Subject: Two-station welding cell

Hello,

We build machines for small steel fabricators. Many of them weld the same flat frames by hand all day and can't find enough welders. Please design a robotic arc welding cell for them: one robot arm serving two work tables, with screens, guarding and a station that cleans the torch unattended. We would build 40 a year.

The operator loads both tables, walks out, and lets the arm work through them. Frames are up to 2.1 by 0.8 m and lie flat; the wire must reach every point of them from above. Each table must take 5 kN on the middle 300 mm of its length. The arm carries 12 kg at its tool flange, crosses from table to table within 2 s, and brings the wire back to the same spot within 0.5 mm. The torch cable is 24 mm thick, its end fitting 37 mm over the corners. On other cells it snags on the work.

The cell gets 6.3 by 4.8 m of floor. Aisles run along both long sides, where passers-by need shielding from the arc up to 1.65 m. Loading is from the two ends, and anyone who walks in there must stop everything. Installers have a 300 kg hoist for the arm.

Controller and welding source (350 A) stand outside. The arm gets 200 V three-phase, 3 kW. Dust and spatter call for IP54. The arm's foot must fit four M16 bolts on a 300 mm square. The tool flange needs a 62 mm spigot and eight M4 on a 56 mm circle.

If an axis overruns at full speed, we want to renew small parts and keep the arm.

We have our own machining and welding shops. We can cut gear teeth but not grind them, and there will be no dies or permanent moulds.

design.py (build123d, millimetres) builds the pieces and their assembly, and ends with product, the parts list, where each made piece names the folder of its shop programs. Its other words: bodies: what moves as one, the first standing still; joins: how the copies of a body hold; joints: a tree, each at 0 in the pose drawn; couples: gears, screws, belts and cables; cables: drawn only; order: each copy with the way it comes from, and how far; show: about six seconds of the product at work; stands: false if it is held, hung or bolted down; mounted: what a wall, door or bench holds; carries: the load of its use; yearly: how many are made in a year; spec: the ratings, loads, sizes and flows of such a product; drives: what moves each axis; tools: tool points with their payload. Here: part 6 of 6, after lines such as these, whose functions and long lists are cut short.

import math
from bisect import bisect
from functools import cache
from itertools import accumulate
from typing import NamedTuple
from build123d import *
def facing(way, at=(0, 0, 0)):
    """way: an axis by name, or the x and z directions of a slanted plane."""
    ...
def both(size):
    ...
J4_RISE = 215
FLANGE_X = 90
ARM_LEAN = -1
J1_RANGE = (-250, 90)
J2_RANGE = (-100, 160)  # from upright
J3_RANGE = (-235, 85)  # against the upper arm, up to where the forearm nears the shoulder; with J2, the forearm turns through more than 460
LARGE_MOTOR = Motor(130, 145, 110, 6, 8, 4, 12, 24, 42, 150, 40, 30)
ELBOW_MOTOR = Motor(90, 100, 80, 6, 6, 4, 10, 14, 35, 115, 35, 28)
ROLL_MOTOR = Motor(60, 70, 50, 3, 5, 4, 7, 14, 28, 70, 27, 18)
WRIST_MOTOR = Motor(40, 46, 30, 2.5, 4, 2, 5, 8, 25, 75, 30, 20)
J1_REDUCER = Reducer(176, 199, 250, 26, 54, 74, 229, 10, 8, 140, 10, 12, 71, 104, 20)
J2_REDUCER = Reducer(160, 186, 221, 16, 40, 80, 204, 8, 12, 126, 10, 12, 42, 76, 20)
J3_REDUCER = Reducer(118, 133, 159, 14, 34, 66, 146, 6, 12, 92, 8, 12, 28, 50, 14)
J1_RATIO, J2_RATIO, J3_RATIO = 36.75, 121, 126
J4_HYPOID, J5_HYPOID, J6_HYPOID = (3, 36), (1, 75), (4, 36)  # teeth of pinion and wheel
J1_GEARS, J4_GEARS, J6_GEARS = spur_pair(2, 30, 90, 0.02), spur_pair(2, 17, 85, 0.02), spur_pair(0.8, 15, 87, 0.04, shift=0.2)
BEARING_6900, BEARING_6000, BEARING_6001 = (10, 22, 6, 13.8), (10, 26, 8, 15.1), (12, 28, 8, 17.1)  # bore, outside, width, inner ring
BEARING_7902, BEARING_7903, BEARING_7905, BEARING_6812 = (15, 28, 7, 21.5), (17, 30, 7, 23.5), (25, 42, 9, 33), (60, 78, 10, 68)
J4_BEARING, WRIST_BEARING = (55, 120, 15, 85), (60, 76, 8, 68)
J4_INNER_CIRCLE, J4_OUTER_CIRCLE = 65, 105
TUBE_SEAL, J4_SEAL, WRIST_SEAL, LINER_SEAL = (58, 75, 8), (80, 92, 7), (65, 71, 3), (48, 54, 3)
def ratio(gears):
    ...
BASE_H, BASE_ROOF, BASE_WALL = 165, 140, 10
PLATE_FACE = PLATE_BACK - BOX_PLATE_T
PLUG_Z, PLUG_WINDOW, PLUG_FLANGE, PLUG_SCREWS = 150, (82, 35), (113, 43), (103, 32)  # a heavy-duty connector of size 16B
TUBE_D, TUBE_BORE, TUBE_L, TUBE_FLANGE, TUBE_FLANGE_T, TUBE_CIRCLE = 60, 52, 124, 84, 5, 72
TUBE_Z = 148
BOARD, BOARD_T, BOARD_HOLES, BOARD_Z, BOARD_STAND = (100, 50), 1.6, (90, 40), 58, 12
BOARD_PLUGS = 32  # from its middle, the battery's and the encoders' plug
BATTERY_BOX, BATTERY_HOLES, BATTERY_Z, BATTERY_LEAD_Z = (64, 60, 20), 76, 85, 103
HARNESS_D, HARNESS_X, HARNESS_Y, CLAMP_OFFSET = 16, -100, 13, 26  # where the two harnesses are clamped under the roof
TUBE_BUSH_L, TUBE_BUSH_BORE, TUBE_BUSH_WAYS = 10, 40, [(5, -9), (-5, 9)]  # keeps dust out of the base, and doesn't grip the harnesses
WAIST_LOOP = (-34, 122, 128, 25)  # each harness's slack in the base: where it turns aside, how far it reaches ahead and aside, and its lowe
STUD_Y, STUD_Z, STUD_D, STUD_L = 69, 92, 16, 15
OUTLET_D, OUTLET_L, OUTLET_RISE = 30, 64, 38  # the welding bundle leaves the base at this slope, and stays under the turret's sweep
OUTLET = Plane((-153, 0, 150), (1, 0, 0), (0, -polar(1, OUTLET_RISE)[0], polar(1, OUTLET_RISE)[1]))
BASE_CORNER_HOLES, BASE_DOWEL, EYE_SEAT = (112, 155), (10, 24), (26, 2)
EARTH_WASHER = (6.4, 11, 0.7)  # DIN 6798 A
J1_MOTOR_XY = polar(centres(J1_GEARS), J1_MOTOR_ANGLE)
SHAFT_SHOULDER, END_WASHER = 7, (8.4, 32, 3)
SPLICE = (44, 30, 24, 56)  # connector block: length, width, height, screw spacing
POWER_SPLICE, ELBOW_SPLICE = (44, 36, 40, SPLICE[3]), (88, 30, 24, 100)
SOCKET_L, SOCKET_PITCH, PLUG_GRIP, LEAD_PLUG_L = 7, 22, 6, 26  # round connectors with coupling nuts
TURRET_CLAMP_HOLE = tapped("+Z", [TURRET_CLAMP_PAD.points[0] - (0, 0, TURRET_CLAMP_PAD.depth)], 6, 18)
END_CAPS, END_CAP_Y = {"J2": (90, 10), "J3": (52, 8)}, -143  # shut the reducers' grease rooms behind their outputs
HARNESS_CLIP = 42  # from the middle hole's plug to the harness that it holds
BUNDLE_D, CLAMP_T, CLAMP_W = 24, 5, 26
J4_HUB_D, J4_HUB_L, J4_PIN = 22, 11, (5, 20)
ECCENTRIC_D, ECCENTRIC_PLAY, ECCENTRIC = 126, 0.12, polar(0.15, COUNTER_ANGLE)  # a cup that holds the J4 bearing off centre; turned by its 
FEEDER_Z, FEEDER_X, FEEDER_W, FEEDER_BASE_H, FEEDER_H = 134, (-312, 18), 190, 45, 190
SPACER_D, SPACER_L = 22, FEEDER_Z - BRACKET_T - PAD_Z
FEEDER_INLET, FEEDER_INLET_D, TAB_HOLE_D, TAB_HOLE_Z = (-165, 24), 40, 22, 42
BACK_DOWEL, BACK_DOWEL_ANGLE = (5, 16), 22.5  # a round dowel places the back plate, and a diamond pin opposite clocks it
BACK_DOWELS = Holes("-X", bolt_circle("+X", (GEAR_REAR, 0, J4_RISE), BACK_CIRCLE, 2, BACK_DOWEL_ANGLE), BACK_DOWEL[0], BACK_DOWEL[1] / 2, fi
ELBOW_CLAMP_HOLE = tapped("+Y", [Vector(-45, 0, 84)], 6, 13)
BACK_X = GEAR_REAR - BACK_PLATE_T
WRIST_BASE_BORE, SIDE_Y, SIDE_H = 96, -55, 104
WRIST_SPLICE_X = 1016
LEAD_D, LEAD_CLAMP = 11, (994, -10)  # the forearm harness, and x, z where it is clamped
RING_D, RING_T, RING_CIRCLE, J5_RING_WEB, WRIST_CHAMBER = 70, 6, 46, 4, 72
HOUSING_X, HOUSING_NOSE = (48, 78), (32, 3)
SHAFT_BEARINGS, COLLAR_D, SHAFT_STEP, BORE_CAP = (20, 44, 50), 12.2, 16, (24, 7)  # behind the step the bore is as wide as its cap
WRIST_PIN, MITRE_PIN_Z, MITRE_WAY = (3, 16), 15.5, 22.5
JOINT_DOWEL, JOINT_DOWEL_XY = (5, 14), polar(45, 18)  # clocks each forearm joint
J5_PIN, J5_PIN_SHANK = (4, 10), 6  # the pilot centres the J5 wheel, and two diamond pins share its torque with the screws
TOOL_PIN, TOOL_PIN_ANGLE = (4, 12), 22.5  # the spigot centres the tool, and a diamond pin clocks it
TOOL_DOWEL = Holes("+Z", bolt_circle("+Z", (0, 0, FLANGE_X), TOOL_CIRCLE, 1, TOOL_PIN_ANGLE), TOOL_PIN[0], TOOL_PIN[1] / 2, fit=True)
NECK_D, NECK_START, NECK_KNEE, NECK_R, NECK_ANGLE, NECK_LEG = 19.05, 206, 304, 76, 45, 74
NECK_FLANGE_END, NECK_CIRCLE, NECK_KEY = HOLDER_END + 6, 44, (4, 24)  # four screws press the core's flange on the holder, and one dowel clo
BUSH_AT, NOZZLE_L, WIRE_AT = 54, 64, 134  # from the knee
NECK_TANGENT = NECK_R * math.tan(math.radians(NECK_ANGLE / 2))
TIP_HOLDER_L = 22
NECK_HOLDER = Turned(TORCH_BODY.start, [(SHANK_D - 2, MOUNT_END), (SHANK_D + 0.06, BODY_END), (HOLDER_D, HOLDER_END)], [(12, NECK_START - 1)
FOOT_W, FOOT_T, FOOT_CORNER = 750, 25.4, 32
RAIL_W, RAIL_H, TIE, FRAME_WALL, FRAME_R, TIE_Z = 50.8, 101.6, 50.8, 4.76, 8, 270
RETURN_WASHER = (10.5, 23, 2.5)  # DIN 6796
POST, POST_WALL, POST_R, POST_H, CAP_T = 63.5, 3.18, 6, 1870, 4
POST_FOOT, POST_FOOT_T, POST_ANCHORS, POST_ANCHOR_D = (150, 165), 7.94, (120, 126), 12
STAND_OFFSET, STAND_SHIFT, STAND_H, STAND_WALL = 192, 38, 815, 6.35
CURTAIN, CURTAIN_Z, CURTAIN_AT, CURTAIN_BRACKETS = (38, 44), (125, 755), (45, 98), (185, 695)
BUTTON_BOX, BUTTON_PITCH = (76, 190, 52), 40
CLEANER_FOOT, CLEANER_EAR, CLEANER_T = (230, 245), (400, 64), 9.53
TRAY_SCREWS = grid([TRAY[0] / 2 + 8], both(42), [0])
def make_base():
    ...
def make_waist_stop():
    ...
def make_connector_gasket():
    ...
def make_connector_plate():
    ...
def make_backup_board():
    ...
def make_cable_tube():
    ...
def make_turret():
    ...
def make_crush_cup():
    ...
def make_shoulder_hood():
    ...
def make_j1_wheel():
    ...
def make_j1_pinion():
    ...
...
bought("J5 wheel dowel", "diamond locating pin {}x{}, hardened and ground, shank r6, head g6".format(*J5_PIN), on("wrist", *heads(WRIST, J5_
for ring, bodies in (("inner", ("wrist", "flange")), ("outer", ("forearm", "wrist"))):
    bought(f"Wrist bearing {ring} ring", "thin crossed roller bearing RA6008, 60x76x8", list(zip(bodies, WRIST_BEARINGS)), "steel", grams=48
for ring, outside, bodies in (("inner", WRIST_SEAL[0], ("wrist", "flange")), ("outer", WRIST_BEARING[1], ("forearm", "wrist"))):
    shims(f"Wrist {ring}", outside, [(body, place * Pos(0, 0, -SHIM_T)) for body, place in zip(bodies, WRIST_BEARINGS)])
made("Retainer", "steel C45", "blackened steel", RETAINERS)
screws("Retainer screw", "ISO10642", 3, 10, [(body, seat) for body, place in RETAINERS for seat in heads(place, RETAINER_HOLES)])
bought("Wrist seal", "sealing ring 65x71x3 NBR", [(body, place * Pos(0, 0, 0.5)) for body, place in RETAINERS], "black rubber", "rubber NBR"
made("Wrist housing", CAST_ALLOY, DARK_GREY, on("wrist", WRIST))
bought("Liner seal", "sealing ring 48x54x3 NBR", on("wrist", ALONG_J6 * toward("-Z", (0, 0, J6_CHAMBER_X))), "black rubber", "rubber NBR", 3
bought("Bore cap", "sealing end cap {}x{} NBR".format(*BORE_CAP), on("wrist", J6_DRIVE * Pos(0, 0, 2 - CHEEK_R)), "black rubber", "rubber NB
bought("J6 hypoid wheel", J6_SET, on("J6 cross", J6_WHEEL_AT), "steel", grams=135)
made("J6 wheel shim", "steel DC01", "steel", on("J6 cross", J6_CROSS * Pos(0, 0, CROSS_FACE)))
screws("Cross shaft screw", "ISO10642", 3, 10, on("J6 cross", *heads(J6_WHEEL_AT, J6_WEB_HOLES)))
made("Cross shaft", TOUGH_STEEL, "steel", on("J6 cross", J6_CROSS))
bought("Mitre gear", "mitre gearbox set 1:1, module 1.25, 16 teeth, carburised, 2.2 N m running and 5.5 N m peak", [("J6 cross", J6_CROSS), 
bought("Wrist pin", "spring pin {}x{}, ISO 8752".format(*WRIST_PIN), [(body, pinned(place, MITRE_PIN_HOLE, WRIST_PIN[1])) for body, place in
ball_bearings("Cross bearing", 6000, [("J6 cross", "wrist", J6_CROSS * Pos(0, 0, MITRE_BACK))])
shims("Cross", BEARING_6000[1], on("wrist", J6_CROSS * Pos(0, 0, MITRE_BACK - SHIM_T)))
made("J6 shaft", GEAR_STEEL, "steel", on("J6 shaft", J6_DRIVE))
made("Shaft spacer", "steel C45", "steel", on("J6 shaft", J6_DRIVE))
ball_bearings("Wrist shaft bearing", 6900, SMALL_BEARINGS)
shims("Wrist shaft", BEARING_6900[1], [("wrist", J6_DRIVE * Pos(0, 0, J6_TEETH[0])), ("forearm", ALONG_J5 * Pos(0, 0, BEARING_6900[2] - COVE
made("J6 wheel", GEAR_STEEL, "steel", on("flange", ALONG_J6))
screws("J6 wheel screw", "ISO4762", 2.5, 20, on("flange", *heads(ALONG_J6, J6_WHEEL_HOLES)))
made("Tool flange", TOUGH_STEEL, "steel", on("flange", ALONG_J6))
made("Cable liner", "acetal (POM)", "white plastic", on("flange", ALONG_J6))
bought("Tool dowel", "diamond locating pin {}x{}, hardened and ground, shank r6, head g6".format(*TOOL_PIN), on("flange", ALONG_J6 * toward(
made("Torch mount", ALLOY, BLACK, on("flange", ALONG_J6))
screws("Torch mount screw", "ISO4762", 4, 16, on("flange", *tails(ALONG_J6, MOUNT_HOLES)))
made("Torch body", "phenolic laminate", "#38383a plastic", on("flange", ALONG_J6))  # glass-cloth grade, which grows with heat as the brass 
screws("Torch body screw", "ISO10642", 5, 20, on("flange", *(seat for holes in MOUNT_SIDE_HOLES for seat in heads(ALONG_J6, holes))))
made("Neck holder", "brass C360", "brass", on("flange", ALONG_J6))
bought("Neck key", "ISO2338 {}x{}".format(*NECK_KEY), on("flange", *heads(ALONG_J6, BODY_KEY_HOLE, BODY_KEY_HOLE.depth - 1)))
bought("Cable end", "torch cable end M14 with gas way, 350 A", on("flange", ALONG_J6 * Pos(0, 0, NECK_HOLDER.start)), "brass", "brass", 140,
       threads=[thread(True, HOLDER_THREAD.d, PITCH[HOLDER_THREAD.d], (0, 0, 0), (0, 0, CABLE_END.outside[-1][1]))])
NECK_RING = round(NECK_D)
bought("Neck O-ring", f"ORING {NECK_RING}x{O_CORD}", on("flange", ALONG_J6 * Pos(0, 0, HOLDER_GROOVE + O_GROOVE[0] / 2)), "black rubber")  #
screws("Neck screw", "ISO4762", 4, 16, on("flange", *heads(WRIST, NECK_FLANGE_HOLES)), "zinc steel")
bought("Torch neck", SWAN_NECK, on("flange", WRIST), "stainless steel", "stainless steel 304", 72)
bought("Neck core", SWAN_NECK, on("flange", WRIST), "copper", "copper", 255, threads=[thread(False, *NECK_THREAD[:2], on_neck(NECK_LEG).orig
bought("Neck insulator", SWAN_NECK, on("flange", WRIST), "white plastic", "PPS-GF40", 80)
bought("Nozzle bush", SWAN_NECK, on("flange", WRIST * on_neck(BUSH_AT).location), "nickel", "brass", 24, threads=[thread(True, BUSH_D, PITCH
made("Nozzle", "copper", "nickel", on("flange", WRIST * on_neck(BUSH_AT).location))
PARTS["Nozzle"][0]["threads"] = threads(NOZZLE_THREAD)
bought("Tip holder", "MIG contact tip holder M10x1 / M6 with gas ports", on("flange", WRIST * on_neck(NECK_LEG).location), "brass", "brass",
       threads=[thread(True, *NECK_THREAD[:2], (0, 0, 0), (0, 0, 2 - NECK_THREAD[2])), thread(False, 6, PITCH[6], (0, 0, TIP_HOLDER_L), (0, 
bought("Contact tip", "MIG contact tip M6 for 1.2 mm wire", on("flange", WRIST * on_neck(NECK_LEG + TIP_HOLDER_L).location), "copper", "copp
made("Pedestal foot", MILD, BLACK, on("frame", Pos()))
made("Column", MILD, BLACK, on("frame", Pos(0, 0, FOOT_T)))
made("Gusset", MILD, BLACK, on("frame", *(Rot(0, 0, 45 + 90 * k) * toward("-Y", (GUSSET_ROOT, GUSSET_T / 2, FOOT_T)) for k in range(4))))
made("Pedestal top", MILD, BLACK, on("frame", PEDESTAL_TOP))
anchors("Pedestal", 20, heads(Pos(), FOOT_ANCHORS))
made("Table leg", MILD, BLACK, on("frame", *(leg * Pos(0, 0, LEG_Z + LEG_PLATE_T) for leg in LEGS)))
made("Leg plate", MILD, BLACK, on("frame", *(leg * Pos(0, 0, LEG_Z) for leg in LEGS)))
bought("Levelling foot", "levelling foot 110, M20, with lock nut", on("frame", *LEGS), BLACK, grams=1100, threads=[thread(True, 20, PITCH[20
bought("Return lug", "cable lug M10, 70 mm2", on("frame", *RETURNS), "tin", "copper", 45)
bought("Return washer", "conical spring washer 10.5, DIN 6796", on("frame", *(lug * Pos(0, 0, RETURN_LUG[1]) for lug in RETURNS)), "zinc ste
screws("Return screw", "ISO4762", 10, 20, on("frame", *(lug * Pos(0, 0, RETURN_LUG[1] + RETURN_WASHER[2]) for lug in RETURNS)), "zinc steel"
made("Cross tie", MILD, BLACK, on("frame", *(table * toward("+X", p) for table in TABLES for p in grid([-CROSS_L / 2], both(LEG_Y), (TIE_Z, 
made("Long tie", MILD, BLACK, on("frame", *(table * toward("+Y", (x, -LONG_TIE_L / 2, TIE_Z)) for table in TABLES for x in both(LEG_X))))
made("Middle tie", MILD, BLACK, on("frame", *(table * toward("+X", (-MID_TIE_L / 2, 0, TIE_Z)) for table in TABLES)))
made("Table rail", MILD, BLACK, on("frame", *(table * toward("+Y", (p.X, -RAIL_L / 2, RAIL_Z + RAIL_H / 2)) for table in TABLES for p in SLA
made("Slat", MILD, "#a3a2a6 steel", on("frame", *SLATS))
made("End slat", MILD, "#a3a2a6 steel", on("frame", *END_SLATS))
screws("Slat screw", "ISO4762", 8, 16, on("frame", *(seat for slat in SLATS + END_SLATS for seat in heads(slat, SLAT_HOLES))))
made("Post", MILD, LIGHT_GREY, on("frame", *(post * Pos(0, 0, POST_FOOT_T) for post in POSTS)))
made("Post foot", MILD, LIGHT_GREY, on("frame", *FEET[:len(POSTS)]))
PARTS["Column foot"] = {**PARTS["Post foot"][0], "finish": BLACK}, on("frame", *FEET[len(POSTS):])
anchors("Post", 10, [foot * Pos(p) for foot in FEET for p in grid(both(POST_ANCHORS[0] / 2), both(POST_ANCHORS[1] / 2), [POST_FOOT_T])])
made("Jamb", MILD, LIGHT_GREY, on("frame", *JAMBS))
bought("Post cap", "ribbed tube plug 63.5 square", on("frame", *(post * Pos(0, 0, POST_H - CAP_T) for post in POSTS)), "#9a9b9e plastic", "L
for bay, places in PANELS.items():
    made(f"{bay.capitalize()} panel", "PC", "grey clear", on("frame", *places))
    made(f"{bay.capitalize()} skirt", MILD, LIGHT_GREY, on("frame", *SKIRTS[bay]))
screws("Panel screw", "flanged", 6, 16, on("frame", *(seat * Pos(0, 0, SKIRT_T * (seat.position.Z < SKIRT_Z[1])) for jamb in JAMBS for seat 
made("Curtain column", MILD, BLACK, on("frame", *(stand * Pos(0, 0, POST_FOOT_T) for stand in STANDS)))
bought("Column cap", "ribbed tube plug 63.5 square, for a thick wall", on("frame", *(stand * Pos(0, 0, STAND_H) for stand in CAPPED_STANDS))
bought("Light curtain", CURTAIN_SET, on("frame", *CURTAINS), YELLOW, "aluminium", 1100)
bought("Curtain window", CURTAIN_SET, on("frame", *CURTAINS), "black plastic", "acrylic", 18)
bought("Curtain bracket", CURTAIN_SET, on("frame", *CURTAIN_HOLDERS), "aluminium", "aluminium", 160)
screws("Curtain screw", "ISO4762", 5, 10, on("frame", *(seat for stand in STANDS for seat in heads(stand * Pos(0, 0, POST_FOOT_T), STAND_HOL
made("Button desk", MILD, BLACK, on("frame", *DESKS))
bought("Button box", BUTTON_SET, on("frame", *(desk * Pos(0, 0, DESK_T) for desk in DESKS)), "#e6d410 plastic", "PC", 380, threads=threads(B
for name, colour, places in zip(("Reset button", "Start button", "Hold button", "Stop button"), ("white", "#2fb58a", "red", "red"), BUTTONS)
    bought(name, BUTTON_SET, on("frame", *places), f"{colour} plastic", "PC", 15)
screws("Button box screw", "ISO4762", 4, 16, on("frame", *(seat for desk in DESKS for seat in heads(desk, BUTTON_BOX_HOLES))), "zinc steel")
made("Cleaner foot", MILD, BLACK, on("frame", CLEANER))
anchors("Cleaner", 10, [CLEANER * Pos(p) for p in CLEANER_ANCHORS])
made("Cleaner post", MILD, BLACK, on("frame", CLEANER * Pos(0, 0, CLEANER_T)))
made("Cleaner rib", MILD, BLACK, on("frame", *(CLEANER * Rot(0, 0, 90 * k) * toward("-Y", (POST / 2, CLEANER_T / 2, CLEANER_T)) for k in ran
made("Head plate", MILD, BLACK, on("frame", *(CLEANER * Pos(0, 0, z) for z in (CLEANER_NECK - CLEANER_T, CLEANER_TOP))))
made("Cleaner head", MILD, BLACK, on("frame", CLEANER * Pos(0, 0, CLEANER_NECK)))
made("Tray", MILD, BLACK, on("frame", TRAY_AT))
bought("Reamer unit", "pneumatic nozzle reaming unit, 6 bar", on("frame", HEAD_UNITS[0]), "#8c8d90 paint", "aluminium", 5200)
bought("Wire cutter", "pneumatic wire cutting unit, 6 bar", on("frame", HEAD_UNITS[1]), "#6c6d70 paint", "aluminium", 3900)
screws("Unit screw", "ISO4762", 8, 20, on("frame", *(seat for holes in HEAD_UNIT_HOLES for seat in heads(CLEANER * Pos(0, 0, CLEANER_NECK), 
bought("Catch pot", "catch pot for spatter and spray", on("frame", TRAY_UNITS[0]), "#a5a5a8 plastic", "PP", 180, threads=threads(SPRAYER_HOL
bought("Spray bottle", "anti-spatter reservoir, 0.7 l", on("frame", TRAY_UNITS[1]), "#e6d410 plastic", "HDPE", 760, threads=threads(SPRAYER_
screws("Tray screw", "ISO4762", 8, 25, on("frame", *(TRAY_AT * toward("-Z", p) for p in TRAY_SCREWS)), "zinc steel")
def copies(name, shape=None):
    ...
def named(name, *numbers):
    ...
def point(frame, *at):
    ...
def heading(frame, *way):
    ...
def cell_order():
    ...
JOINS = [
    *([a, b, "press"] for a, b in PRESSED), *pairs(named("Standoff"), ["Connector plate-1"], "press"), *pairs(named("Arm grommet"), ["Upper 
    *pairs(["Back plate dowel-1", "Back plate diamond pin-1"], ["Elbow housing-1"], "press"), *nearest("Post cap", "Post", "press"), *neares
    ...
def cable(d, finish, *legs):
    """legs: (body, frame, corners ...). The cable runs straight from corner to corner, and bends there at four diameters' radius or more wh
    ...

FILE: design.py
def socket(joint, k):
    """The mouth of a motor's power (0) or encoder (1) socket, and a point in front of it."""
    m, body, place, _ = MOTORS[joint]
    mouth = motor_sockets(m)[k]
    return body, place, mouth, mouth - (32, 0, 0)


def hose(d, finish, *legs):
    """A free cable: one smooth curve through its points, or through (point, direction) where a clamp holds it."""
    stops = [(body, Vector(point(frame, *p[0])), Vector(heading(frame, *p[1]))) if len(p) == 2 else (body, Vector(point(frame, *p)), None) for body, frame, *line in legs for p in line]
    runs = [(b[1] - a[1]).normalized() for a, b in zip(stops, stops[1:])]
    ways = [way or runs[max(k - 1, 0)] + runs[min(k, len(runs) - 1)] for k, (_, _, way) in enumerate(stops)]
    return {"d": d, "finish": finish, "through": [[body, [round(v, 2) for v in p], [round(v, 4) for v in way.normalized()]] for (body, p, _), way in zip(stops, ways)]}


def end_to_end(*lengths):
    return {**lengths[0], "through": [stop for k, length in enumerate(lengths) for stop in length["through"][k > 0:]]}


def through_grommet(k, way):
    return "arm", GROMMETS[k] * GROMMET_BORE.location, *(((0, 0, way * z), (0, 0, way)) for z in both(20))


def into_the_bundle(x, y):
    return "frame", BASE * OUTLET.location, (x, y, -OUTLET_L / 2)


def clamped(k, way):
    return *CLAMPS[k], ((CLAMP_OFFSET, 0, BUNDLE_D / 2 + 5), (0, way, 0))


def from_the_plug(x, y):
    """A harness's way from the base's plug, through its clamp and round a free loop on its own side, to where it rises into the cable tube."""
    (turn_off, ahead, aside, low), clamp, side = WAIST_LOOP, math.copysign(HARNESS_Y, y), math.copysign(1, y)
    return ((PLUG_BACK, clamp, PLUG_Z), (-205, clamp, PLUG_Z), (-145, clamp, HARNESS_Z), (turn_off, clamp, HARNESS_Z),
            (0, side * aside, 2 * low), (ahead, side * aside, low), (ahead, y, low), (x, y, low), (x, y, TUBE_Z + 40))


def plugged(plug, run):
    """A lead's way out of its plug."""
    return "elbow", plug, (0, 0, LEAD_PLUG_L - PLUG_GRIP), (0, 0, LEAD_PLUG_L - PLUG_GRIP + run)


def lead_to(plug, run):
    body, frame, *line = plugged(plug, run)
    return body, frame, *line[::-1]


POWER, SIGNAL, SHEATH = "orange rubber", "green rubber", "black rubber"
HARNESS_Z, LEAD_Y = BASE_ROOF - SPACER_L - CLAMP_T - HARNESS_D / 2, SIDE_Y - CLAMP_T - LEAD_D / 2
PLUG_BACK, BOARD_FACE, INLET_BACK = PLATE_FACE + 14, PLATE_FACE + BOARD_STAND + BOARD_T, PLATE_FACE + STUD_L
AT_TURRET = tuple(TURRET_CLAMP_HOLE.points[0] + (-CLAMP_W / 2, CLAMP_OFFSET, SPACER_L + CLAMP_T + HARNESS_D / 2))
AT_ELBOW = tuple(ELBOW_CLAMP_HOLE.points[0] + (-CLAMP_W / 2, CLAMP_T + HARNESS_D / 2, CLAMP_OFFSET))
SHOULDER_LOOP = [(-180, -4, 391), (-128, -22, 450), (-71, -45, 397), (-125, -61, 337), (-181, -76, 384), (-99, -89, 490)]
ELBOW_LOOP = [(-99, -52, -115), (-109, 54, -141), (-106, 128, -86), (-119, 105, -3), (-121, 27, 69)]
CABLES = [
    # Both harnesses are torsion cable, laid untwisted at the middle of J1's range. They hang free for 800 or more from the base's clamps, and twist by 210 degrees a metre at most.
    cable(HARNESS_D, SHEATH, ("frame", BASE, *from_the_plug(*TUBE_BUSH_WAYS[0])), ("turret", BASE, (10, -6, 330), (6, 120, 298), (106, 120, 287), (106, POWER_SPLICE[2], 290))),
    end_to_end(  # free loops between clamp and grommet let it wind round the shoulder (705 long at least) and round the elbow (545)
        cable(HARNESS_D, SHEATH, ("frame", BASE, *from_the_plug(*TUBE_BUSH_WAYS[1])), ("turret", BASE, (-10, 10, AT_TURRET[2]), AT_TURRET)),
        hose(HARNESS_D, SHEATH, ("turret", BASE, (AT_TURRET, (-1, 0, 0)), *SHOULDER_LOOP), through_grommet(0, -1), ("arm", ARM, (-18, -174, 235)), ("arm", ARM_PLUG_AT, ((0, 0, -HARNESS_CLIP), (0, 1, 0))), ("arm", ARM, (-14, -174, 645)), through_grommet(1, 1),
             ("elbow", ELBOW, *ELBOW_LOOP, (AT_ELBOW, (1, 0, 0)))),
        cable(HARNESS_D, SHEATH, ("elbow", ELBOW, AT_ELBOW, (10, *AT_ELBOW[1:]), (101, 66, 104), (101, 66, J4_RISE - ELBOW_SPLICE[0] / 2)))),
    cable(LEAD_D, SHEATH, ("elbow", ELBOW, (BACK_X - ELBOW_SPLICE[2], 74, 250), (57, 74, 250), (63, 16, 205), (200, 15, 205)),
          ("forearm", FOREARM, (330, 15, -10), (400, 0, -32), (470, -19, -4), (928, -19, -4), *((x, LEAD_Y, LEAD_CLAMP[1]) for x in (964, 1027)), (1034, LEAD_Y, 15))),
    cable(9, POWER, socket("J1", 0), ("turret", BASE, (J1_MOTOR_XY[0], 196, 306), (56, 196, 306), (77, POWER_SPLICE[2], 305))),
    cable(4, SIGNAL, socket("J1", 1), ("turret", BASE, (J1_MOTOR_XY[0] - 18, 200, 440), (J1_MOTOR_XY[0] - 18, 206, 276), (84, 206, 276), (84, POWER_SPLICE[2], 283))),
    cable(9, POWER, socket("J2", 0), ("turret", BASE, (92, 100, 307), (92, POWER_SPLICE[2], 307))),
    cable(4, SIGNAL, socket("J2", 1), ("turret", BASE, (106, 110, 312), (106, POWER_SPLICE[2], 307))),
    cable(7, POWER, socket("J3", 0), lead_to(BLOCK_PLUGS[0], 32)),
    cable(4, SIGNAL, socket("J3", 1), lead_to(BLOCK_PLUGS[1], 54)),
    cable(6, POWER, plugged(J4_PLUGS[0], 30), lead_to(BLOCK_PLUGS[2], 100)),
    cable(4, SIGNAL, plugged(J4_PLUGS[1], 24), lead_to(BLOCK_PLUGS[3], 132)),
    *(cable(5 if finish == POWER else 4, finish, ("forearm", MOTORS[joint][2], Vector(*lead), Vector(*lead[:2], -138)), ("forearm", FOREARM, (1052, -73, z), (WRIST_SPLICE_X + SPLICE[0] / 2, -73, z)))
      for joint, finish, lead, z in (("J5", POWER, (0, 17.5, -105), 41), ("J5", SIGNAL, (0, 0, -125), 33), ("J6", POWER, (-17.5, 0, -105), 26), ("J6", SIGNAL, (0, 0, -125), 19))),
    cable(4, "red rubber", ("frame", BASE, (PLATE_FACE, 0, BATTERY_LEAD_Z), (-205, 0, BATTERY_LEAD_Z), (-205, -BOARD_PLUGS, BOARD_Z), (BOARD_FACE, -BOARD_PLUGS, BOARD_Z))),
    cable(4, "red rubber", ("frame", BASE, (BOARD_FACE, BOARD_PLUGS, BOARD_Z), (-205, BOARD_PLUGS, BOARD_Z), (-205, BOARD_PLUGS, PLUG_Z), (PLUG_BACK, BOARD_PLUGS, PLUG_Z))),
    *(cable(24, "grey rubber", ("frame", PLUG_AT, (x, 0, PLUG_L), (x, 0, PLUG_L + 104))) for x in both(20)),
    cable(4, "#9fc131 rubber", ("frame", BASE, (PLUG_BACK, -30, PLUG_Z - 10), (-205, -30, PLUG_Z - 10), (-165, -72, 125)), (*EARTHS[0], *((x * EARTH_LUG[0], 0, EARTH_LUG[2] / 2) for x in (9, 4)))),
    cable(4, "#9fc131 rubber", (*through_grommet(0, -1)[:2], (0, 0, 24)), (*EARTHS[1], *((x * EARTH_LUG[0], 0, EARTH_LUG[2] / 2) for x in (8, 4)))),
    cable(16, SHEATH, ("frame", BASE, (INLET_BACK, STUD_Y, STUD_Z), (OUTLET.origin.X, STUD_Y, STUD_Z)), into_the_bundle(0, -4)),
    cable(6, "blue rubber", ("frame", BASE, (INLET_BACK, -STUD_Y, STUD_Z), (-196, -STUD_Y, STUD_Z), (-196, 54, 112), (-157, 54, 122)), into_the_bundle(-4, 7)),
    cable(6, SHEATH, ("frame", BASE, (PLUG_BACK, BOARD_PLUGS, PLUG_Z + 10), (-205, BOARD_PLUGS, PLUG_Z + 10), (-190, 72, 128), (-149, 68, 116)), into_the_bundle(4, 7)),
    # 550 of the bundle lie free between the upper arm's top clamp and the chin's, so that it bends on 3.5 diameters or more over all of J3's range.
    hose(BUNDLE_D, SHEATH, ("frame", BASE * OUTLET.location, *(((0, 0, z), (0, 0, 1)) for z in both(OUTLET_L / 2))), ("frame", BASE, (-137, -110, 200), (-62, -170, 188), (18, -167, 170), (166, -101, 178)),
         ("turret", BASE, (236, -143, 221), (216, -225, 256), (49, -255, 259), (-42, -236, 322)), clamped(0, -1), ("arm", ARM, (-168, -238, 370)), clamped(1, -1), ("arm", ARM, (-83, -232, 800), (2, -236, 840), (81, -203, 833)),
         ("elbow", ELBOW, (159, -86, -22)), clamped(2, -1), ("elbow", ELBOW, (299, 7, 93), (300, 111, 80), (209, 176, 8), (59, 215, 64), (-104, 111, 31), ((*FEEDER_INLET, FEEDER_Z + 20), (0, 0, 1)))),
    hose(BUNDLE_D, SHEATH, ("elbow", FOREARM, ((FEEDER_X[1] + 56, 0, 0), (1, 0, 0)), (200, 0, 0)), ("forearm", FOREARM, (400, 0, 0), (1000, 0, 0), (1130, 0, 0)),
         ("flange", WRIST, (HOUSING_X[0], 0, 0), (NECK_HOLDER.start + CABLE_END.start, 0, 0))),
    # The torch cable's spiral liner runs on through the neck, and leads the wire to the contact tip; the gas flows round it.
    hose(3, "steel", ("flange", WRIST, *(((x, 0, 0), (1, 0, 0)) for x in (NECK_HOLDER.start + CABLE_END.start, NECK_KNEE - NECK_TANGENT))),
         ("flange", WRIST * on_neck(0).location, *(((0, 0, z), (0, 0, 1)) for z in (NECK_TANGENT, NECK_LEG + TIP_HOLDER_L - 8)))),
    cable(1.2, "copper", ("flange", WRIST * on_neck(0).location, (0, 0, NECK_LEG + TIP_HOLDER_L + 20), (0, 0, WIRE_AT))),
    *(cable(6, SHEATH, ("frame", curtain, (0, 0, CURTAIN_Z[0]), (0, 0, 3), (0, 90, 3))) for curtain in CURTAINS),
    *(cable(8, SHEATH, ("frame", desk, (0, BUTTON_BOX[1] / 2, 24), (0, 135, 24)), ("frame", stand, (0, -135, 4), (0, -220, 4))) for desk, stand in zip(DESKS, DESK_STANDS)),
    cable(6, SHEATH, ("frame", HEAD_UNITS[0], (REAMER_AT, 36, 59), (REAMER_AT, 36, -60), (TRAY_SCREWS[1].X - 19, 42, -110)), ("frame", TRAY_UNITS[1], (0, 0, 150))),
    cable(6, SHEATH, ("frame", HEAD_UNITS[0], (REAMER_AT - 34, -36, 59), (REAMER_AT - 34, -36, 0), (0, -40, -110)), ("frame", CLEANER, (22, -40, 480), (22, -40, CLEANER_T + 4), (22, -220, CLEANER_T + 4))),
    cable(6, SHEATH, ("frame", HEAD_UNITS[1], (130, 0, 40), (130, 0, -20), (0, 40, -110)), ("frame", CLEANER, (-22, -40, 480), (-22, -40, CLEANER_T + 4), (-22, -220, CLEANER_T + 4))),
    *(cable(16, SHEATH, ("frame", lug, *((x * RETURN_LUG[0], 0, RETURN_LUG[2] / 2) for x in (4, 14))), ("frame", leg, (150 * side, 170, 8), (150 * side, 300, 8))) for lug, (leg, side) in zip(RETURNS, RETURN_LEGS))]


def hinge(name, carrier, body, frame, way, limits=None):
    return {"name": name, "type": "hinge", "on": carrier, "moves": body, "at": point(frame, 0, 0, 0), "axis": list(facing(way).z_dir), **({"range": limits} if limits else {})}


def couple(follower, driver, turns, between, unit=False):
    return {"follows": follower, "drive": driver, "ratio": turns, "between": between, **({"unit": True} if unit else {})}


def drive(joint, name, k, rated, peak, speed, **words):
    return {"joint": joint, "by": [f"{name} stator-{k}", f"{name} rotor-{k}"], "rated": rated, "peak": peak, "speed": speed, "brake": True, **words}


def move(seconds, *angles):
    return {"move": dict(zip(("J1", "J2", "J3", "J4", "J5", "J6"), angles)), "seconds": seconds}


BODIES = {}

for kind, (_, where) in PARTS.items():
    for number, (carrier, _) in enumerate(where, 1):
        BODIES.setdefault(carrier, []).append(f"{kind}-{number}")

if __name__ == "__main__":
    assembly = Compound(children=[
        *copies("Base", make_base()),  # Base
        *copies("Base bolt"),  # Base bolt
        *copies("Base dowel", make_dowel(*BASE_DOWEL)),  # Base dowel
        *copies("Waist stop", make_waist_stop()),  # Waist stop
        *copies("Waist stop screw"),  # Waist stop screw
        *copies("Stop screw"),  # Stop screw
        *copies("Waist dog"),  # Waist dog
        *copies("Crush cup", make_crush_cup()),  # Crush cup
        *copies("Crush cup screw"),  # Crush cup screw
        *copies("Stop buffer", make_buffer()),  # Stop buffer
        *copies("Connector gasket", make_connector_gasket()),  # Connector gasket
        *copies("Connector plate", make_connector_plate()),  # Connector plate
        *copies("Connector plate screw"),  # Connector plate screw
        *copies("Robot plug", make_robot_plug()),  # Robot plug
        *copies("Battery box", make_battery_box()),  # Battery box
        *copies("Plug screw"),  # Plug screw
        *copies("Gas inlet", make_bulkhead()),  # Gas inlet
        *copies("Current inlet", make_bulkhead()),  # Current inlet
        *copies("Bundle sleeve", make_bundle_sleeve()),  # Bundle sleeve
        *copies("Earth lug", make_lug(*EARTH_LUG)),  # Earth lug
        *copies("Earth lock washer", make_ring(*EARTH_WASHER)),  # Earth lock washer
        *copies("Earth screw"),  # Earth screw
        *copies("Bulkhead nut", make_bulkhead_nut()),  # Bulkhead nut
        *copies("Standoff", make_standoff()),  # Standoff
        *copies("Backup board", make_backup_board()),  # Backup board
        *copies("Board screw"),  # Board screw
        *copies("Cable tube", make_cable_tube()),  # Cable tube
        *copies("Cable tube screw"),  # Cable tube screw
        *copies("Tube O-ring", make_o_ring(TUBE_D)),  # Tube O-ring
        *copies("Tube bush", make_tube_bush()),  # Tube bush
        *copies("Harness clamp", make_cable_clamp(HARNESS_D)),  # Harness clamp
        *copies("Harness clamp screw"),  # Harness clamp screw
        *copies("Tube seal", make_lip_seal(*TUBE_SEAL)),  # Tube seal
        *copies("J1 reducer case", make_reducer_case(J1_REDUCER)),  # J1 reducer case
        *copies("J1 reducer output", make_reducer_output(J1_REDUCER)),  # J1 reducer output
        *copies("J1 centre gear", make_j1_input()),  # J1 centre gear
        *copies("J1 case O-ring", make_o_ring(J1_REDUCER.body)),  # J1 case O-ring
        *copies("J1 output screw"),  # J1 output screw
        *copies("J1 case screw"),  # J1 case screw
        *copies("J1 wheel", make_j1_wheel()),  # J1 wheel
        *copies("J1 wheel screw"),  # J1 wheel screw
        *copies("Centre bearing inner ring", make_roller_ring(BEARING_6812, False)),  # Centre bearing inner ring
        *copies("Centre bearing outer ring", make_roller_ring(BEARING_6812, True)),  # Centre bearing outer ring
        *copies("J1 pinion", make_j1_pinion()),  # J1 pinion
        *copies("Shaft end washer", make_ring(*END_WASHER)),  # Shaft end washer
        *copies("Shaft end screw"),  # Shaft end screw
        *copies("Turret", make_turret()),  # Turret
        *copies("Large motor frame", make_motor_frame(LARGE_MOTOR)),  # Large motor frame
        *copies("Large motor stator", make_motor_stator(LARGE_MOTOR)),  # Large motor stator
        *copies("Large motor rotor", make_motor_rotor(LARGE_MOTOR)),  # Large motor rotor
        *copies("Large motor bearing", make_ring(*motor_bearings(LARGE_MOTOR)[0])),  # Large motor bearing
        *copies("Large motor brake", make_motor_brake(LARGE_MOTOR)),  # Large motor brake
        *copies("Large motor encoder", make_motor_encoder(LARGE_MOTOR)),  # Large motor encoder
        *copies("Large motor O-ring", make_o_ring(LARGE_MOTOR.pilot)),  # Large motor O-ring
        *copies("Large motor screw"),  # Large motor screw
        *copies("Grease plug"),  # Grease plug
        *copies("Drain plug"),  # Drain plug
        *copies("Power junction", make_connector_block(POWER_SPLICE)),  # Power junction
        *copies("Connector block", make_connector_block(ELBOW_SPLICE, ELBOW_SOCKETS)),  # Connector block
        *copies("Wrist junction", make_connector_block(SPLICE)),  # Wrist junction
        *copies("Power plug", make_lead_plug(SOCKETS[0])),  # Power plug
        *copies("Encoder plug", make_lead_plug(SOCKETS[1])),  # Encoder plug
        *copies("Connector block screw"),  # Connector block screw
        *copies("Shoulder hood", make_shoulder_hood()),  # Shoulder hood
        *copies("Shoulder hood screw"),  # Shoulder hood screw
        *copies("J2 reducer case", make_reducer_case(J2_REDUCER)),  # J2 reducer case
        *copies("J2 reducer output", make_reducer_output(J2_REDUCER)),  # J2 reducer output
        *copies("J2 input gear", make_input_gear("J2")),  # J2 input gear
        *copies("J2 case O-ring", make_o_ring(J2_REDUCER.body)),  # J2 case O-ring
        *copies("J2 draw bolt"),  # J2 draw bolt
        *copies("J2 output screw"),  # J2 output screw
        *copies("J2 case screw"),  # J2 case screw
        *copies("Upper arm", make_upper_arm()),  # Upper arm
        *copies("Arm grommet", make_arm_grommet()),  # Arm grommet
        *copies("Arm plug", make_arm_plug()),  # Arm plug
        *copies("Head plug", make_head_plug()),  # Head plug
        *copies("J2 end cap", make_ring(0, *END_CAPS["J2"])),  # J2 end cap
        *copies("J3 end cap", make_ring(0, *END_CAPS["J3"])),  # J3 end cap
        *copies("J3 reducer case", make_reducer_case(J3_REDUCER)),  # J3 reducer case
        *copies("J3 reducer output", make_reducer_output(J3_REDUCER)),  # J3 reducer output
        *copies("J3 input gear", make_input_gear("J3")),  # J3 input gear
        *copies("J3 case O-ring", make_o_ring(J3_REDUCER.body)),  # J3 case O-ring
        *copies("J3 draw bolt"),  # J3 draw bolt
        *copies("J3 output screw"),  # J3 output screw
        *copies("J3 case screw"),  # J3 case screw
        *copies("Elbow housing", make_elbow_housing()),  # Elbow housing
        *copies("J3 motor frame", make_motor_frame(ELBOW_MOTOR)),  # J3 motor frame
        *copies("J3 motor stator", make_motor_stator(ELBOW_MOTOR)),  # J3 motor stator
        *copies("J3 motor rotor", make_motor_rotor(ELBOW_MOTOR)),  # J3 motor rotor
        *copies("J3 motor bearing", make_ring(*motor_bearings(ELBOW_MOTOR)[0])),  # J3 motor bearing
        *copies("J3 motor brake", make_motor_brake(ELBOW_MOTOR)),  # J3 motor brake
        *copies("J3 motor encoder", make_motor_encoder(ELBOW_MOTOR)),  # J3 motor encoder
        *copies("J3 motor O-ring", make_o_ring(ELBOW_MOTOR.pilot)),  # J3 motor O-ring
        *copies("J3 motor screw"),  # J3 motor screw
        *copies("Cable clamp", make_cable_clamp(BUNDLE_D)),  # Cable clamp
        *copies("Cable clamp screw"),  # Cable clamp screw
        *copies("Spacer", make_spacer()),  # Spacer
        *copies("Feeder bracket", make_feeder_bracket()),  # Feeder bracket
        *copies("Feeder bracket screw"),  # Feeder bracket screw
        *copies("Feeder base", make_feeder_base()),  # Feeder base
        *copies("Feeder case", make_feeder_case()),  # Feeder case
        *copies("Feeder drive", make_feeder_drive()),  # Feeder drive
        *copies("Torch socket", make_feeder_socket()),  # Torch socket
        *copies("Feeder button", make_knob(26, 20, FEEDER_WALL)),  # Feeder button
        *copies("Feeder coupling", make_knob(24, 30, FEEDER_WALL)),  # Feeder coupling
        *copies("Feeder screw"),  # Feeder screw
        *copies("J4 motor frame", make_motor_frame(ROLL_MOTOR)),  # J4 motor frame
        *copies("J4 motor stator", make_motor_stator(ROLL_MOTOR)),  # J4 motor stator
        *copies("J4 motor rotor", make_motor_rotor(ROLL_MOTOR)),  # J4 motor rotor
        *copies("J4 motor bearing", make_ring(*motor_bearings(ROLL_MOTOR)[0])),  # J4 motor bearing
        *copies("J4 motor brake", make_motor_brake(ROLL_MOTOR)),  # J4 motor brake
        *copies("J4 motor encoder", make_motor_encoder(ROLL_MOTOR)),  # J4 motor encoder
        *copies("J4 motor flange", make_j4_motor_flange()),  # J4 motor flange
        *copies("J4 flange O-ring", make_o_ring(BEARING_7905[1])),  # J4 flange O-ring
        *copies("J4 motor screw"),  # J4 motor screw
        *copies("J4 hood", make_j4_hood()),  # J4 hood
        *copies("J4 hood screw"),  # J4 hood screw
        *copies("J4 hypoid pinion", make_j4_hypoid_pinion()),  # J4 hypoid pinion
        *copies("J4 pinion bearing inner ring", make_roller_ring(BEARING_7905, False)),  # J4 pinion bearing inner ring
        *copies("J4 pinion bearing outer ring", make_roller_ring(BEARING_7905, True)),  # J4 pinion bearing outer ring
        *copies("J4 pinion nut", make_lock_nut()),  # J4 pinion nut
        *copies("J4 pinion shim", make_shim(BEARING_7905[1])),  # J4 pinion shim
        *copies("J4 hypoid wheel", make_j4_hypoid_wheel()),  # J4 hypoid wheel
        *copies("Counter pin", make_spring_pin(*J4_PIN)),  # Counter pin
        *copies("Countershaft", make_countershaft()),  # Countershaft
        *copies("Counter bearing inner ring", make_inner_ring(BEARING_6001)),  # Counter bearing inner ring
        *copies("Counter bearing outer ring", make_outer_ring(BEARING_6001)),  # Counter bearing outer ring
        *copies("Counter shim", make_shim(BEARING_6001[1])),  # Counter shim
        *copies("Back plate", make_back_plate()),  # Back plate
        *copies("Back plate dowel", make_dowel(*BACK_DOWEL)),  # Back plate dowel
        *copies("Back plate diamond pin", make_diamond_pin(*BACK_DOWEL, BACK_DOWELS.depth)),  # Back plate diamond pin
        *copies("Back plate screw"),  # Back plate screw
        *copies("J4 wheel", make_j4_wheel()),  # J4 wheel
        *copies("J4 wheel screw"),  # J4 wheel screw
        *copies("J4 bearing inner ring", make_roller_ring(J4_BEARING, False, J4_INNER_CIRCLE)),  # J4 bearing inner ring
        *copies("J4 bearing outer ring", make_roller_ring(J4_BEARING, True, J4_OUTER_CIRCLE)),  # J4 bearing outer ring

        *copies("Eccentric ring", make_eccentric_ring()),  # Eccentric ring
        *copies("Eccentric O-ring", make_o_ring(ECCENTRIC_D)),  # Eccentric O-ring
        *copies("Eccentric ring screw"),  # Eccentric ring screw
        *copies("Seal ring", make_seal_ring()),  # Seal ring
        *copies("Seal ring screw"),  # Seal ring screw
        *copies("J4 seal", make_lip_seal(*J4_SEAL)),  # J4 seal
        *copies("Forearm root", make_forearm_root()),  # Forearm root
        *copies("Forearm tube", make_forearm_tube()),  # Forearm tube
        *copies("Wrist base", make_wrist_base()),  # Wrist base
        *copies("Forearm screw"),  # Forearm screw
        *copies("Forearm dowel", make_dowel(*JOINT_DOWEL)),  # Forearm dowel
        *copies("Lead clamp", make_cable_clamp(LEAD_D)),  # Lead clamp
        *copies("Hood strap", make_hood_strap()),  # Hood strap
        *copies("Hood strap screw"),  # Hood strap screw
        *copies("Wrist hood", make_wrist_hood()),  # Wrist hood
        *copies("Wrist hood screw"),  # Wrist hood screw
        *copies("Wrist motor frame", make_motor_frame(WRIST_MOTOR)),  # Wrist motor frame
        *copies("Wrist motor stator", make_motor_stator(WRIST_MOTOR)),  # Wrist motor stator
        *copies("Wrist motor rotor", make_motor_rotor(WRIST_MOTOR)),  # Wrist motor rotor
        *copies("Wrist motor bearing", make_ring(*motor_bearings(WRIST_MOTOR)[0])),  # Wrist motor bearing
        *copies("Wrist motor brake", make_motor_brake(WRIST_MOTOR)),  # Wrist motor brake
        *copies("Wrist motor encoder", make_motor_encoder(WRIST_MOTOR)),  # Wrist motor encoder
        *copies("Wrist motor screw"),  # Wrist motor screw
        *copies("Wrist arm", make_wrist_arm()),  # Wrist arm
        *copies("Wrist arm screw"),  # Wrist arm screw
        *copies("Wrist cover", make_wrist_cover()),  # Wrist cover
        *copies("Wrist cover O-ring", make_o_ring(WRIST_CHAMBER)),  # Wrist cover O-ring
        *copies("Wrist cover screw"),  # Wrist cover screw
        *copies("Pinion sleeve", make_pinion_sleeve()),  # Pinion sleeve
        *copies("J5 hypoid pinion", make_wrist_pinion()),  # J5 hypoid pinion
        *copies("J6 hypoid pinion", make_wrist_pinion()),  # J6 hypoid pinion
        *copies("Pinion bearing inner ring", make_roller_ring(BEARING_7902, False)),  # Pinion bearing inner ring
        *copies("Pinion bearing outer ring", make_roller_ring(BEARING_7902, True)),  # Pinion bearing outer ring
        *copies("Pinion rear bearing inner ring", make_roller_ring(BEARING_7903, False)),  # Pinion rear bearing inner ring
        *copies("Pinion rear bearing outer ring", make_roller_ring(BEARING_7903, True)),  # Pinion rear bearing outer ring
        *copies("Pinion shim", make_shim(BEARING_7902[1])),  # Pinion shim
        *copies("Pinion rear shim", make_shim(BEARING_7903[1])),  # Pinion rear shim
        *copies("J5 hypoid wheel", make_j5_hypoid_wheel()),  # J5 hypoid wheel
        *copies("J5 wheel shim", make_j5_wheel_shim()),  # J5 wheel shim
        *copies("J5 wheel screw"),  # J5 wheel screw
        *copies("J5 wheel dowel", make_diamond_pin(*J5_PIN, J5_PIN_SHANK)),  # J5 wheel dowel
        *copies("Wrist bearing inner ring", make_roller_ring(WRIST_BEARING, False)),  # Wrist bearing inner ring
        *copies("Wrist bearing outer ring", make_roller_ring(WRIST_BEARING, True)),  # Wrist bearing outer ring
        *copies("Wrist inner shim", make_shim(WRIST_SEAL[0])),  # Wrist inner shim
        *copies("Wrist outer shim", make_shim(WRIST_BEARING[1])),  # Wrist outer shim
        *copies("Retainer", make_retainer()),  # Retainer
        *copies("Retainer screw"),  # Retainer screw
        *copies("Wrist seal", make_lip_seal(*WRIST_SEAL)),  # Wrist seal
        *copies("Wrist housing", make_wrist_housing()),  # Wrist housing
        *copies("Liner seal", make_lip_seal(*LINER_SEAL)),  # Liner seal
        *copies("Bore cap", make_ring(0, *BORE_CAP)),  # Bore cap
        *copies("J6 hypoid wheel", make_j6_hypoid_wheel()),  # J6 hypoid wheel
        *copies("J6 wheel shim", make_j6_wheel_shim()),  # J6 wheel shim
        *copies("Cross shaft screw"),  # Cross shaft screw
        *copies("Cross shaft", make_cross_shaft()),  # Cross shaft
        *copies("Mitre gear", make_mitre_gear()),  # Mitre gear
        *copies("Wrist pin", make_spring_pin(*WRIST_PIN)),  # Wrist pin
        *copies("Cross bearing inner ring", make_inner_ring(BEARING_6000)),  # Cross bearing inner ring
        *copies("Cross bearing outer ring", make_outer_ring(BEARING_6000)),  # Cross bearing outer ring
        *copies("Cross shim", make_shim(BEARING_6000[1])),  # Cross shim
        *copies("J6 shaft", make_j6_shaft()),  # J6 shaft
        *copies("Shaft spacer", make_shaft_spacer()),  # Shaft spacer
        *copies("Wrist shaft bearing inner ring", make_inner_ring(BEARING_6900)),  # Wrist shaft bearing inner ring
        *copies("Wrist shaft bearing outer ring", make_outer_ring(BEARING_6900)),  # Wrist shaft bearing outer ring
        *copies("Wrist shaft shim", make_shim(BEARING_6900[1])),  # Wrist shaft shim
        *copies("J6 wheel", make_j6_wheel()),  # J6 wheel
        *copies("J6 wheel screw"),  # J6 wheel screw
        *copies("Tool flange", make_tool_flange()),  # Tool flange
        *copies("Cable liner", make_cable_liner()),  # Cable liner
        *copies("Tool dowel", make_diamond_pin(*TOOL_PIN, TOOL_DOWEL.depth)),  # Tool dowel
        *copies("Torch mount", make_torch_mount()),  # Torch mount
        *copies("Torch mount screw"),  # Torch mount screw
        *copies("Torch body", make_torch_body()),  # Torch body
        *copies("Torch body screw"),  # Torch body screw
        *copies("Neck holder", make_neck_holder()),  # Neck holder
        *copies("Neck key", make_dowel(*NECK_KEY)),  # Neck key
        *copies("Cable end", make_cable_end()),  # Cable end
        *copies("Neck O-ring", make_o_ring(NECK_RING)),  # Neck O-ring
        *copies("Neck screw"),  # Neck screw
        *copies("Torch neck", make_torch_neck()),  # Torch neck
        *copies("Neck core", make_neck_core()),  # Neck core
        *copies("Neck insulator", make_neck_insulator()),  # Neck insulator
        *copies("Nozzle bush", make_nozzle_bush()),  # Nozzle bush
        *copies("Nozzle", make_nozzle()),  # Nozzle
        *copies("Tip holder", make_tip_holder()),  # Tip holder
        *copies("Contact tip", make_contact_tip()),  # Contact tip
        *copies("Pedestal foot", make_pedestal_foot()),  # Pedestal foot
        *copies("Column", make_column()),  # Column
        *copies("Gusset", make_gusset()),  # Gusset
        *copies("Pedestal top", make_pedestal_top()),  # Pedestal top
        *copies("Pedestal anchor", make_anchor(20, FOOT_T)),  # Pedestal anchor
        *copies("Table leg", make_table_leg()),  # Table leg
        *copies("Leg plate", make_leg_plate()),  # Leg plate
        *copies("Levelling foot", make_levelling_foot()),  # Levelling foot
        *copies("Return lug", make_lug(*RETURN_LUG)),  # Return lug
        *copies("Return washer", make_ring(*RETURN_WASHER)),  # Return washer
        *copies("Return screw"),  # Return screw
        *copies("Cross tie", make_cross_tie()),  # Cross tie
        *copies("Long tie", make_long_tie()),  # Long tie
        *copies("Middle tie", make_middle_tie()),  # Middle tie
        *copies("Table rail", make_table_rail()),  # Table rail
        *copies("Slat", make_slat()),  # Slat
        *copies("End slat", make_end_slat()),  # End slat
        *copies("Slat screw"),  # Slat screw
        *copies("Post", make_post()),  # Post
        *copies("Post foot", make_post_foot()),  # Post foot
        *copies("Column foot", make_post_foot()),  # Column foot
        *copies("Post anchor", make_anchor(10, POST_FOOT_T)),  # Post anchor
        *copies("Jamb", make_jamb()),  # Jamb
        *copies("Post cap", make_tube_cap(POST_WALL, POST_R)),  # Post cap
        *copies("Wide panel", make_wide_panel()),  # Wide panel
        *copies("Middle panel", make_middle_panel()),  # Middle panel
        *copies("Narrow panel", make_narrow_panel()),  # Narrow panel
        *copies("Wide skirt", make_wide_skirt()),  # Wide skirt
        *copies("Middle skirt", make_middle_skirt()),  # Middle skirt
        *copies("Narrow skirt", make_narrow_skirt()),  # Narrow skirt
        *copies("Panel screw"),  # Panel screw
        *copies("Curtain column", make_curtain_column()),  # Curtain column
        *copies("Column cap", make_tube_cap(STAND_WALL, FRAME_R)),  # Column cap
        *copies("Light curtain", make_curtain()),  # Light curtain
        *copies("Curtain window", make_curtain_window()),  # Curtain window
        *copies("Curtain bracket", make_curtain_bracket()),  # Curtain bracket
        *copies("Curtain screw"),  # Curtain screw
        *copies("Button desk", make_button_desk()),  # Button desk
        *copies("Button box", make_button_box()),  # Button box
        *copies("Reset button", make_knob(28, 12)),  # Reset button
        *copies("Start button", make_knob(28, 12)),  # Start button
        *copies("Hold button", make_knob(28, 12)),  # Hold button
        *copies("Stop button", make_stop_button()),  # Stop button
        *copies("Button box screw"),  # Button box screw
        *copies("Cleaner foot", make_cleaner_foot()),  # Cleaner foot
        *copies("Cleaner anchor", make_anchor(10, CLEANER_T)),  # Cleaner anchor
        *copies("Cleaner post", make_cleaner_post()),  # Cleaner post
        *copies("Cleaner rib", make_cleaner_rib()),  # Cleaner rib
        *copies("Head plate", make_head_plate()),  # Head plate
        *copies("Cleaner head", make_cleaner_head()),  # Cleaner head
        *copies("Tray", make_tray()),  # Tray
        *copies("Reamer unit", make_reamer()),  # Reamer unit
        *copies("Wire cutter", make_wire_cutter()),  # Wire cutter
        *copies("Unit screw"),  # Unit screw
        *copies("Catch pot", make_tray_unit(105, 14)),  # Catch pot
        *copies("Spray bottle", make_tray_unit(120, 30)),  # Spray bottle
        *copies("Tray screw"),  # Tray screw
    ])

product = {
    "name": "Two-station robotic arc welding cell",
    "yearly": 40,

    "pieces": {name: entry for name, (entry, _) in PARTS.items()},
    "bodies": BODIES,
    "joins": JOINS,
    "joints": [
        hinge("J1", "frame", "turret", BASE, "+Z", list(J1_RANGE)),
        hinge("J2", "turret", "arm", ARM, "+Y", [end - ARM_LEAN for end in J2_RANGE]),
        hinge("J3", "arm", "elbow", ELBOW, "+Y", [end + ARM_LEAN for end in J3_RANGE]),
        hinge("J4", "elbow", "forearm", FOREARM, "+X", [-200, 200]),
        hinge("J5", "forearm", "wrist", WRIST, "+Y", [-140, 140]),
        hinge("J6", "wrist", "flange", WRIST, "+X", [-270, 270]),
        hinge("J1 input", "turret", "J1 input", BASE, "+Z"),
        hinge("J4 counter", "elbow", "J4 counter", J4_COUNTER, "+X"),
        hinge("J6 shaft", "wrist", "J6 shaft", J6_DRIVE, "+X"),
        hinge("J6 cross", "wrist", "J6 cross", J6_CROSS, "+Y"),
        *(hinge(f"{joint} rotor", body, f"{joint} rotor", place, way) for (joint, (_, body, place, _)), way in zip(MOTORS.items(), ("+Z", "+Y", "+Y", "+Y", "+X", "+X")))],
    "couples": [
        couple("J1 input", "J1", -J1_RATIO, ["J1 centre gear-1", "J1 reducer output-1"], True),
        couple("J1 rotor", "J1 input", -ratio(J1_GEARS), ["J1 pinion-1", "J1 wheel-1"]),
        couple("J2 rotor", "J2", J2_RATIO, ["J2 input gear-1", "J2 reducer output-1"], True),
        couple("J3 rotor", "J3", -J3_RATIO, ["J3 input gear-1", "J3 reducer output-1"], True),
        couple("J4 counter", "J4", -ratio(J4_GEARS), ["Countershaft-1", "J4 wheel-1"]),
        couple("J4 rotor", "J4 counter", J4_HYPOID[1] / J4_HYPOID[0], ["J4 hypoid pinion-1", "J4 hypoid wheel-1"], True),
        couple("J5 rotor", "J5", J5_HYPOID[1] / J5_HYPOID[0], ["J5 hypoid pinion-1", "J5 hypoid wheel-1"], True),
        couple("J6 shaft", "J6", -ratio(J6_GEARS), ["J6 shaft-1", "J6 wheel-1"]),
        couple("J6 cross", "J6 shaft", 1, ["Mitre gear-1", "Mitre gear-2"], True),
        # The cross shaft lies on the J5 axis, so the J6 motor also turns 9 times for a turn of J5, which the controller adds; a couple has one driver
        couple("J6 rotor", "J6 cross", J6_HYPOID[1] / J6_HYPOID[0], ["J6 hypoid pinion-1", "J6 hypoid wheel-1"], True)],
    # Torques: the motor's times the ratio times 0.8 (0.65 to 0.75 through hypoid gears), and no more than the reducer is rated for. J6 puts 1.8 N m on the mitre gears, and 5.3 N m at its peak.
    # J2's peak and the arm's weight tilt the J1 reducer by 3170 N m.
    "drives": [
        drive("J1", "Large motor", 1, 1050, 2940, 210), drive("J2", "Large motor", 2, 1160, 3060, 210), drive("J3", "J3 motor", 1, 400, 1000, 265),
        drive("J4", "J4 motor", 1, 55, 160, 430), drive("J5", "Wrist motor", 1, 24, 70, 450), drive("J6", "Wrist motor", 2, 10.3, 31, 610, **{"with": "J5"})],  # J6's motor also turns for J5, and stays under 6000 rpm with both at full speed
    "tools": [{"on": "Tool flange-1", "at": point(WRIST, FLANGE_X, 0, 0), "payload_kg": 12}],
    # The controller and the welding source stand in cabinets outside the screens; the cables end at the base's plug and at the floor. On site they run on through a notch in one skirt, which is sealed round them.
    # 200 V three-phase, 3 kVA, from the controller's six-axis amplifier, through a 15 A breaker and two safety contactors: J1 and J2 12 A rated (36 A peak, 2.5 mm2, on 40 A poles), by the first harness and the turret's junction;
    #   J3 6 A (18 A, 1.5 mm2, on 40 A poles) and J4 2.6 A (8 A, 0.75 mm2), by the second harness and the elbow's junction; J5 and J6 1.5 A (4.5 A, 0.5 mm2), by the forearm harness and its junction. Each orange lead has U, V, W, earth and the brake's pair.
    #   Leads and harnesses are loose ETFE cores in a screened sleeve (2.6 across for 2.5 mm2, 2.1 for 1.5, 1.6 for 0.75, 1.4 for 0.5), which they fill to 60% at most. The plug's 16 A poles take J4 to J6, brakes and feeder.
    # 24 V, 3 A, from the amplifier's brake output: six spring brakes, 0.3 to 0.8 A each, which close when the contactors drop.
    # 5 V, 1 A, from the amplifier's encoder inputs: six absolute encoders, by the green leads. 6 V from the battery box, through the backup board's fuse and diode, keeps their counts while the controller is off.
    # Earth comes by the plug to a lug on the base, by the second harness to a lug on the upper arm, and with each power lead to its motor, whose bare flange and screws earth the link that carries it.
    # 24 V, 2 A, from the safety board: two pairs of light curtains and two control stations. A stop button, or either curtain, opens both contactors and stops the arc and the wire; the tables are loaded while the arm stands.
    #   The stop is latched. A station's reset only asks for a restart, which must then be confirmed at the controller, outside the screens, out of reach from inside and with the whole cell in view.
    #   Nothing senses a person behind the beams. Floor scanners are still to be added, to bar a restart while anyone is inside, and before one table may be loaded while the arm welds on the other. The arm reaches past the screens; the controller's safety-rated zones keep it from them.
    # Welding current (350 A, 70 mm2), 42 V 4 A for the feeder, and gas run from the base's plate in the black bundle to the feeder, and on through J4, J5 and J6 in the torch cable.
    #   The current goes back by the work, the bare slats, the bare tops of the rails and the welded frame to a lug on the milled edge of one leg's plate, and by its 70 mm2 lead to the source.
    # The wire comes from a drum outside the cell, by a conduit to the tab of the feeder's bracket; drum and conduit are left out
    # The cleaner's two hoses carry 6 bar air and the 24 V of its valves. The air comes through a valve beside the controller, which drops with the contactors and vents the line.
    "cables": CABLES,
    "order": cell_order(),
    "show": [
        move(1, -18, 6, 33, -6, 5, 38), move(0.6, -1, 1, 40, 25, -3, 5), move(0.6, 16, 4, 38, 32, -10, -4), move(0.5, 0, -14, 16, -30, 45, 70), move(0.9, -150, -14, 16, -70, 45, 130),
        move(0.6, -164, 4, 38, 32, -10, -4), move(0.6, -181, 1, 40, 25, -3, 5), move(0.6, -198, 6, 33, -6, 5, 38), move(0.4, -190, -14, 16, 0, 45, 0), move(1.1, -20, -14, 16, 0, 45, 0), move(0.4, 0, 0, 0, 0, 0, 0)],
    "carries": [{"on": named("Slat", 10, 11, 12), "newtons": 5000}, {"on": named("Slat", 31, 32, 33), "newtons": 5000}],
    "stands": False,
    "mounted": ["Pedestal foot-1", "Cleaner foot-1", *named("Post foot"), *named("Column foot"), *named("Levelling foot"), *named("Pedestal anchor"), *named("Post anchor"), *named("Cleaner anchor")],
    # The arm weighs 250 kg; the 1615 kg of pedestal, tables, screens, feeder, torch and cleaner are an estimate.
    "spec": {"grams": 1865000, "volts": 200, "watts": 3000, "ip": 54, "mates": [["Base-1", "holes 300"], ["Tool flange-1", "PCD 56"]],
             "flows": [{"of": "argon", "bar": 0.5, "in": point(WRIST, NECK_HOLDER.start + 20, 4, 0), "out": point(WRIST * on_neck(BUSH_AT).location, 5.5, 0, NOZZLE_L + 3), "bore": 2}]},
}
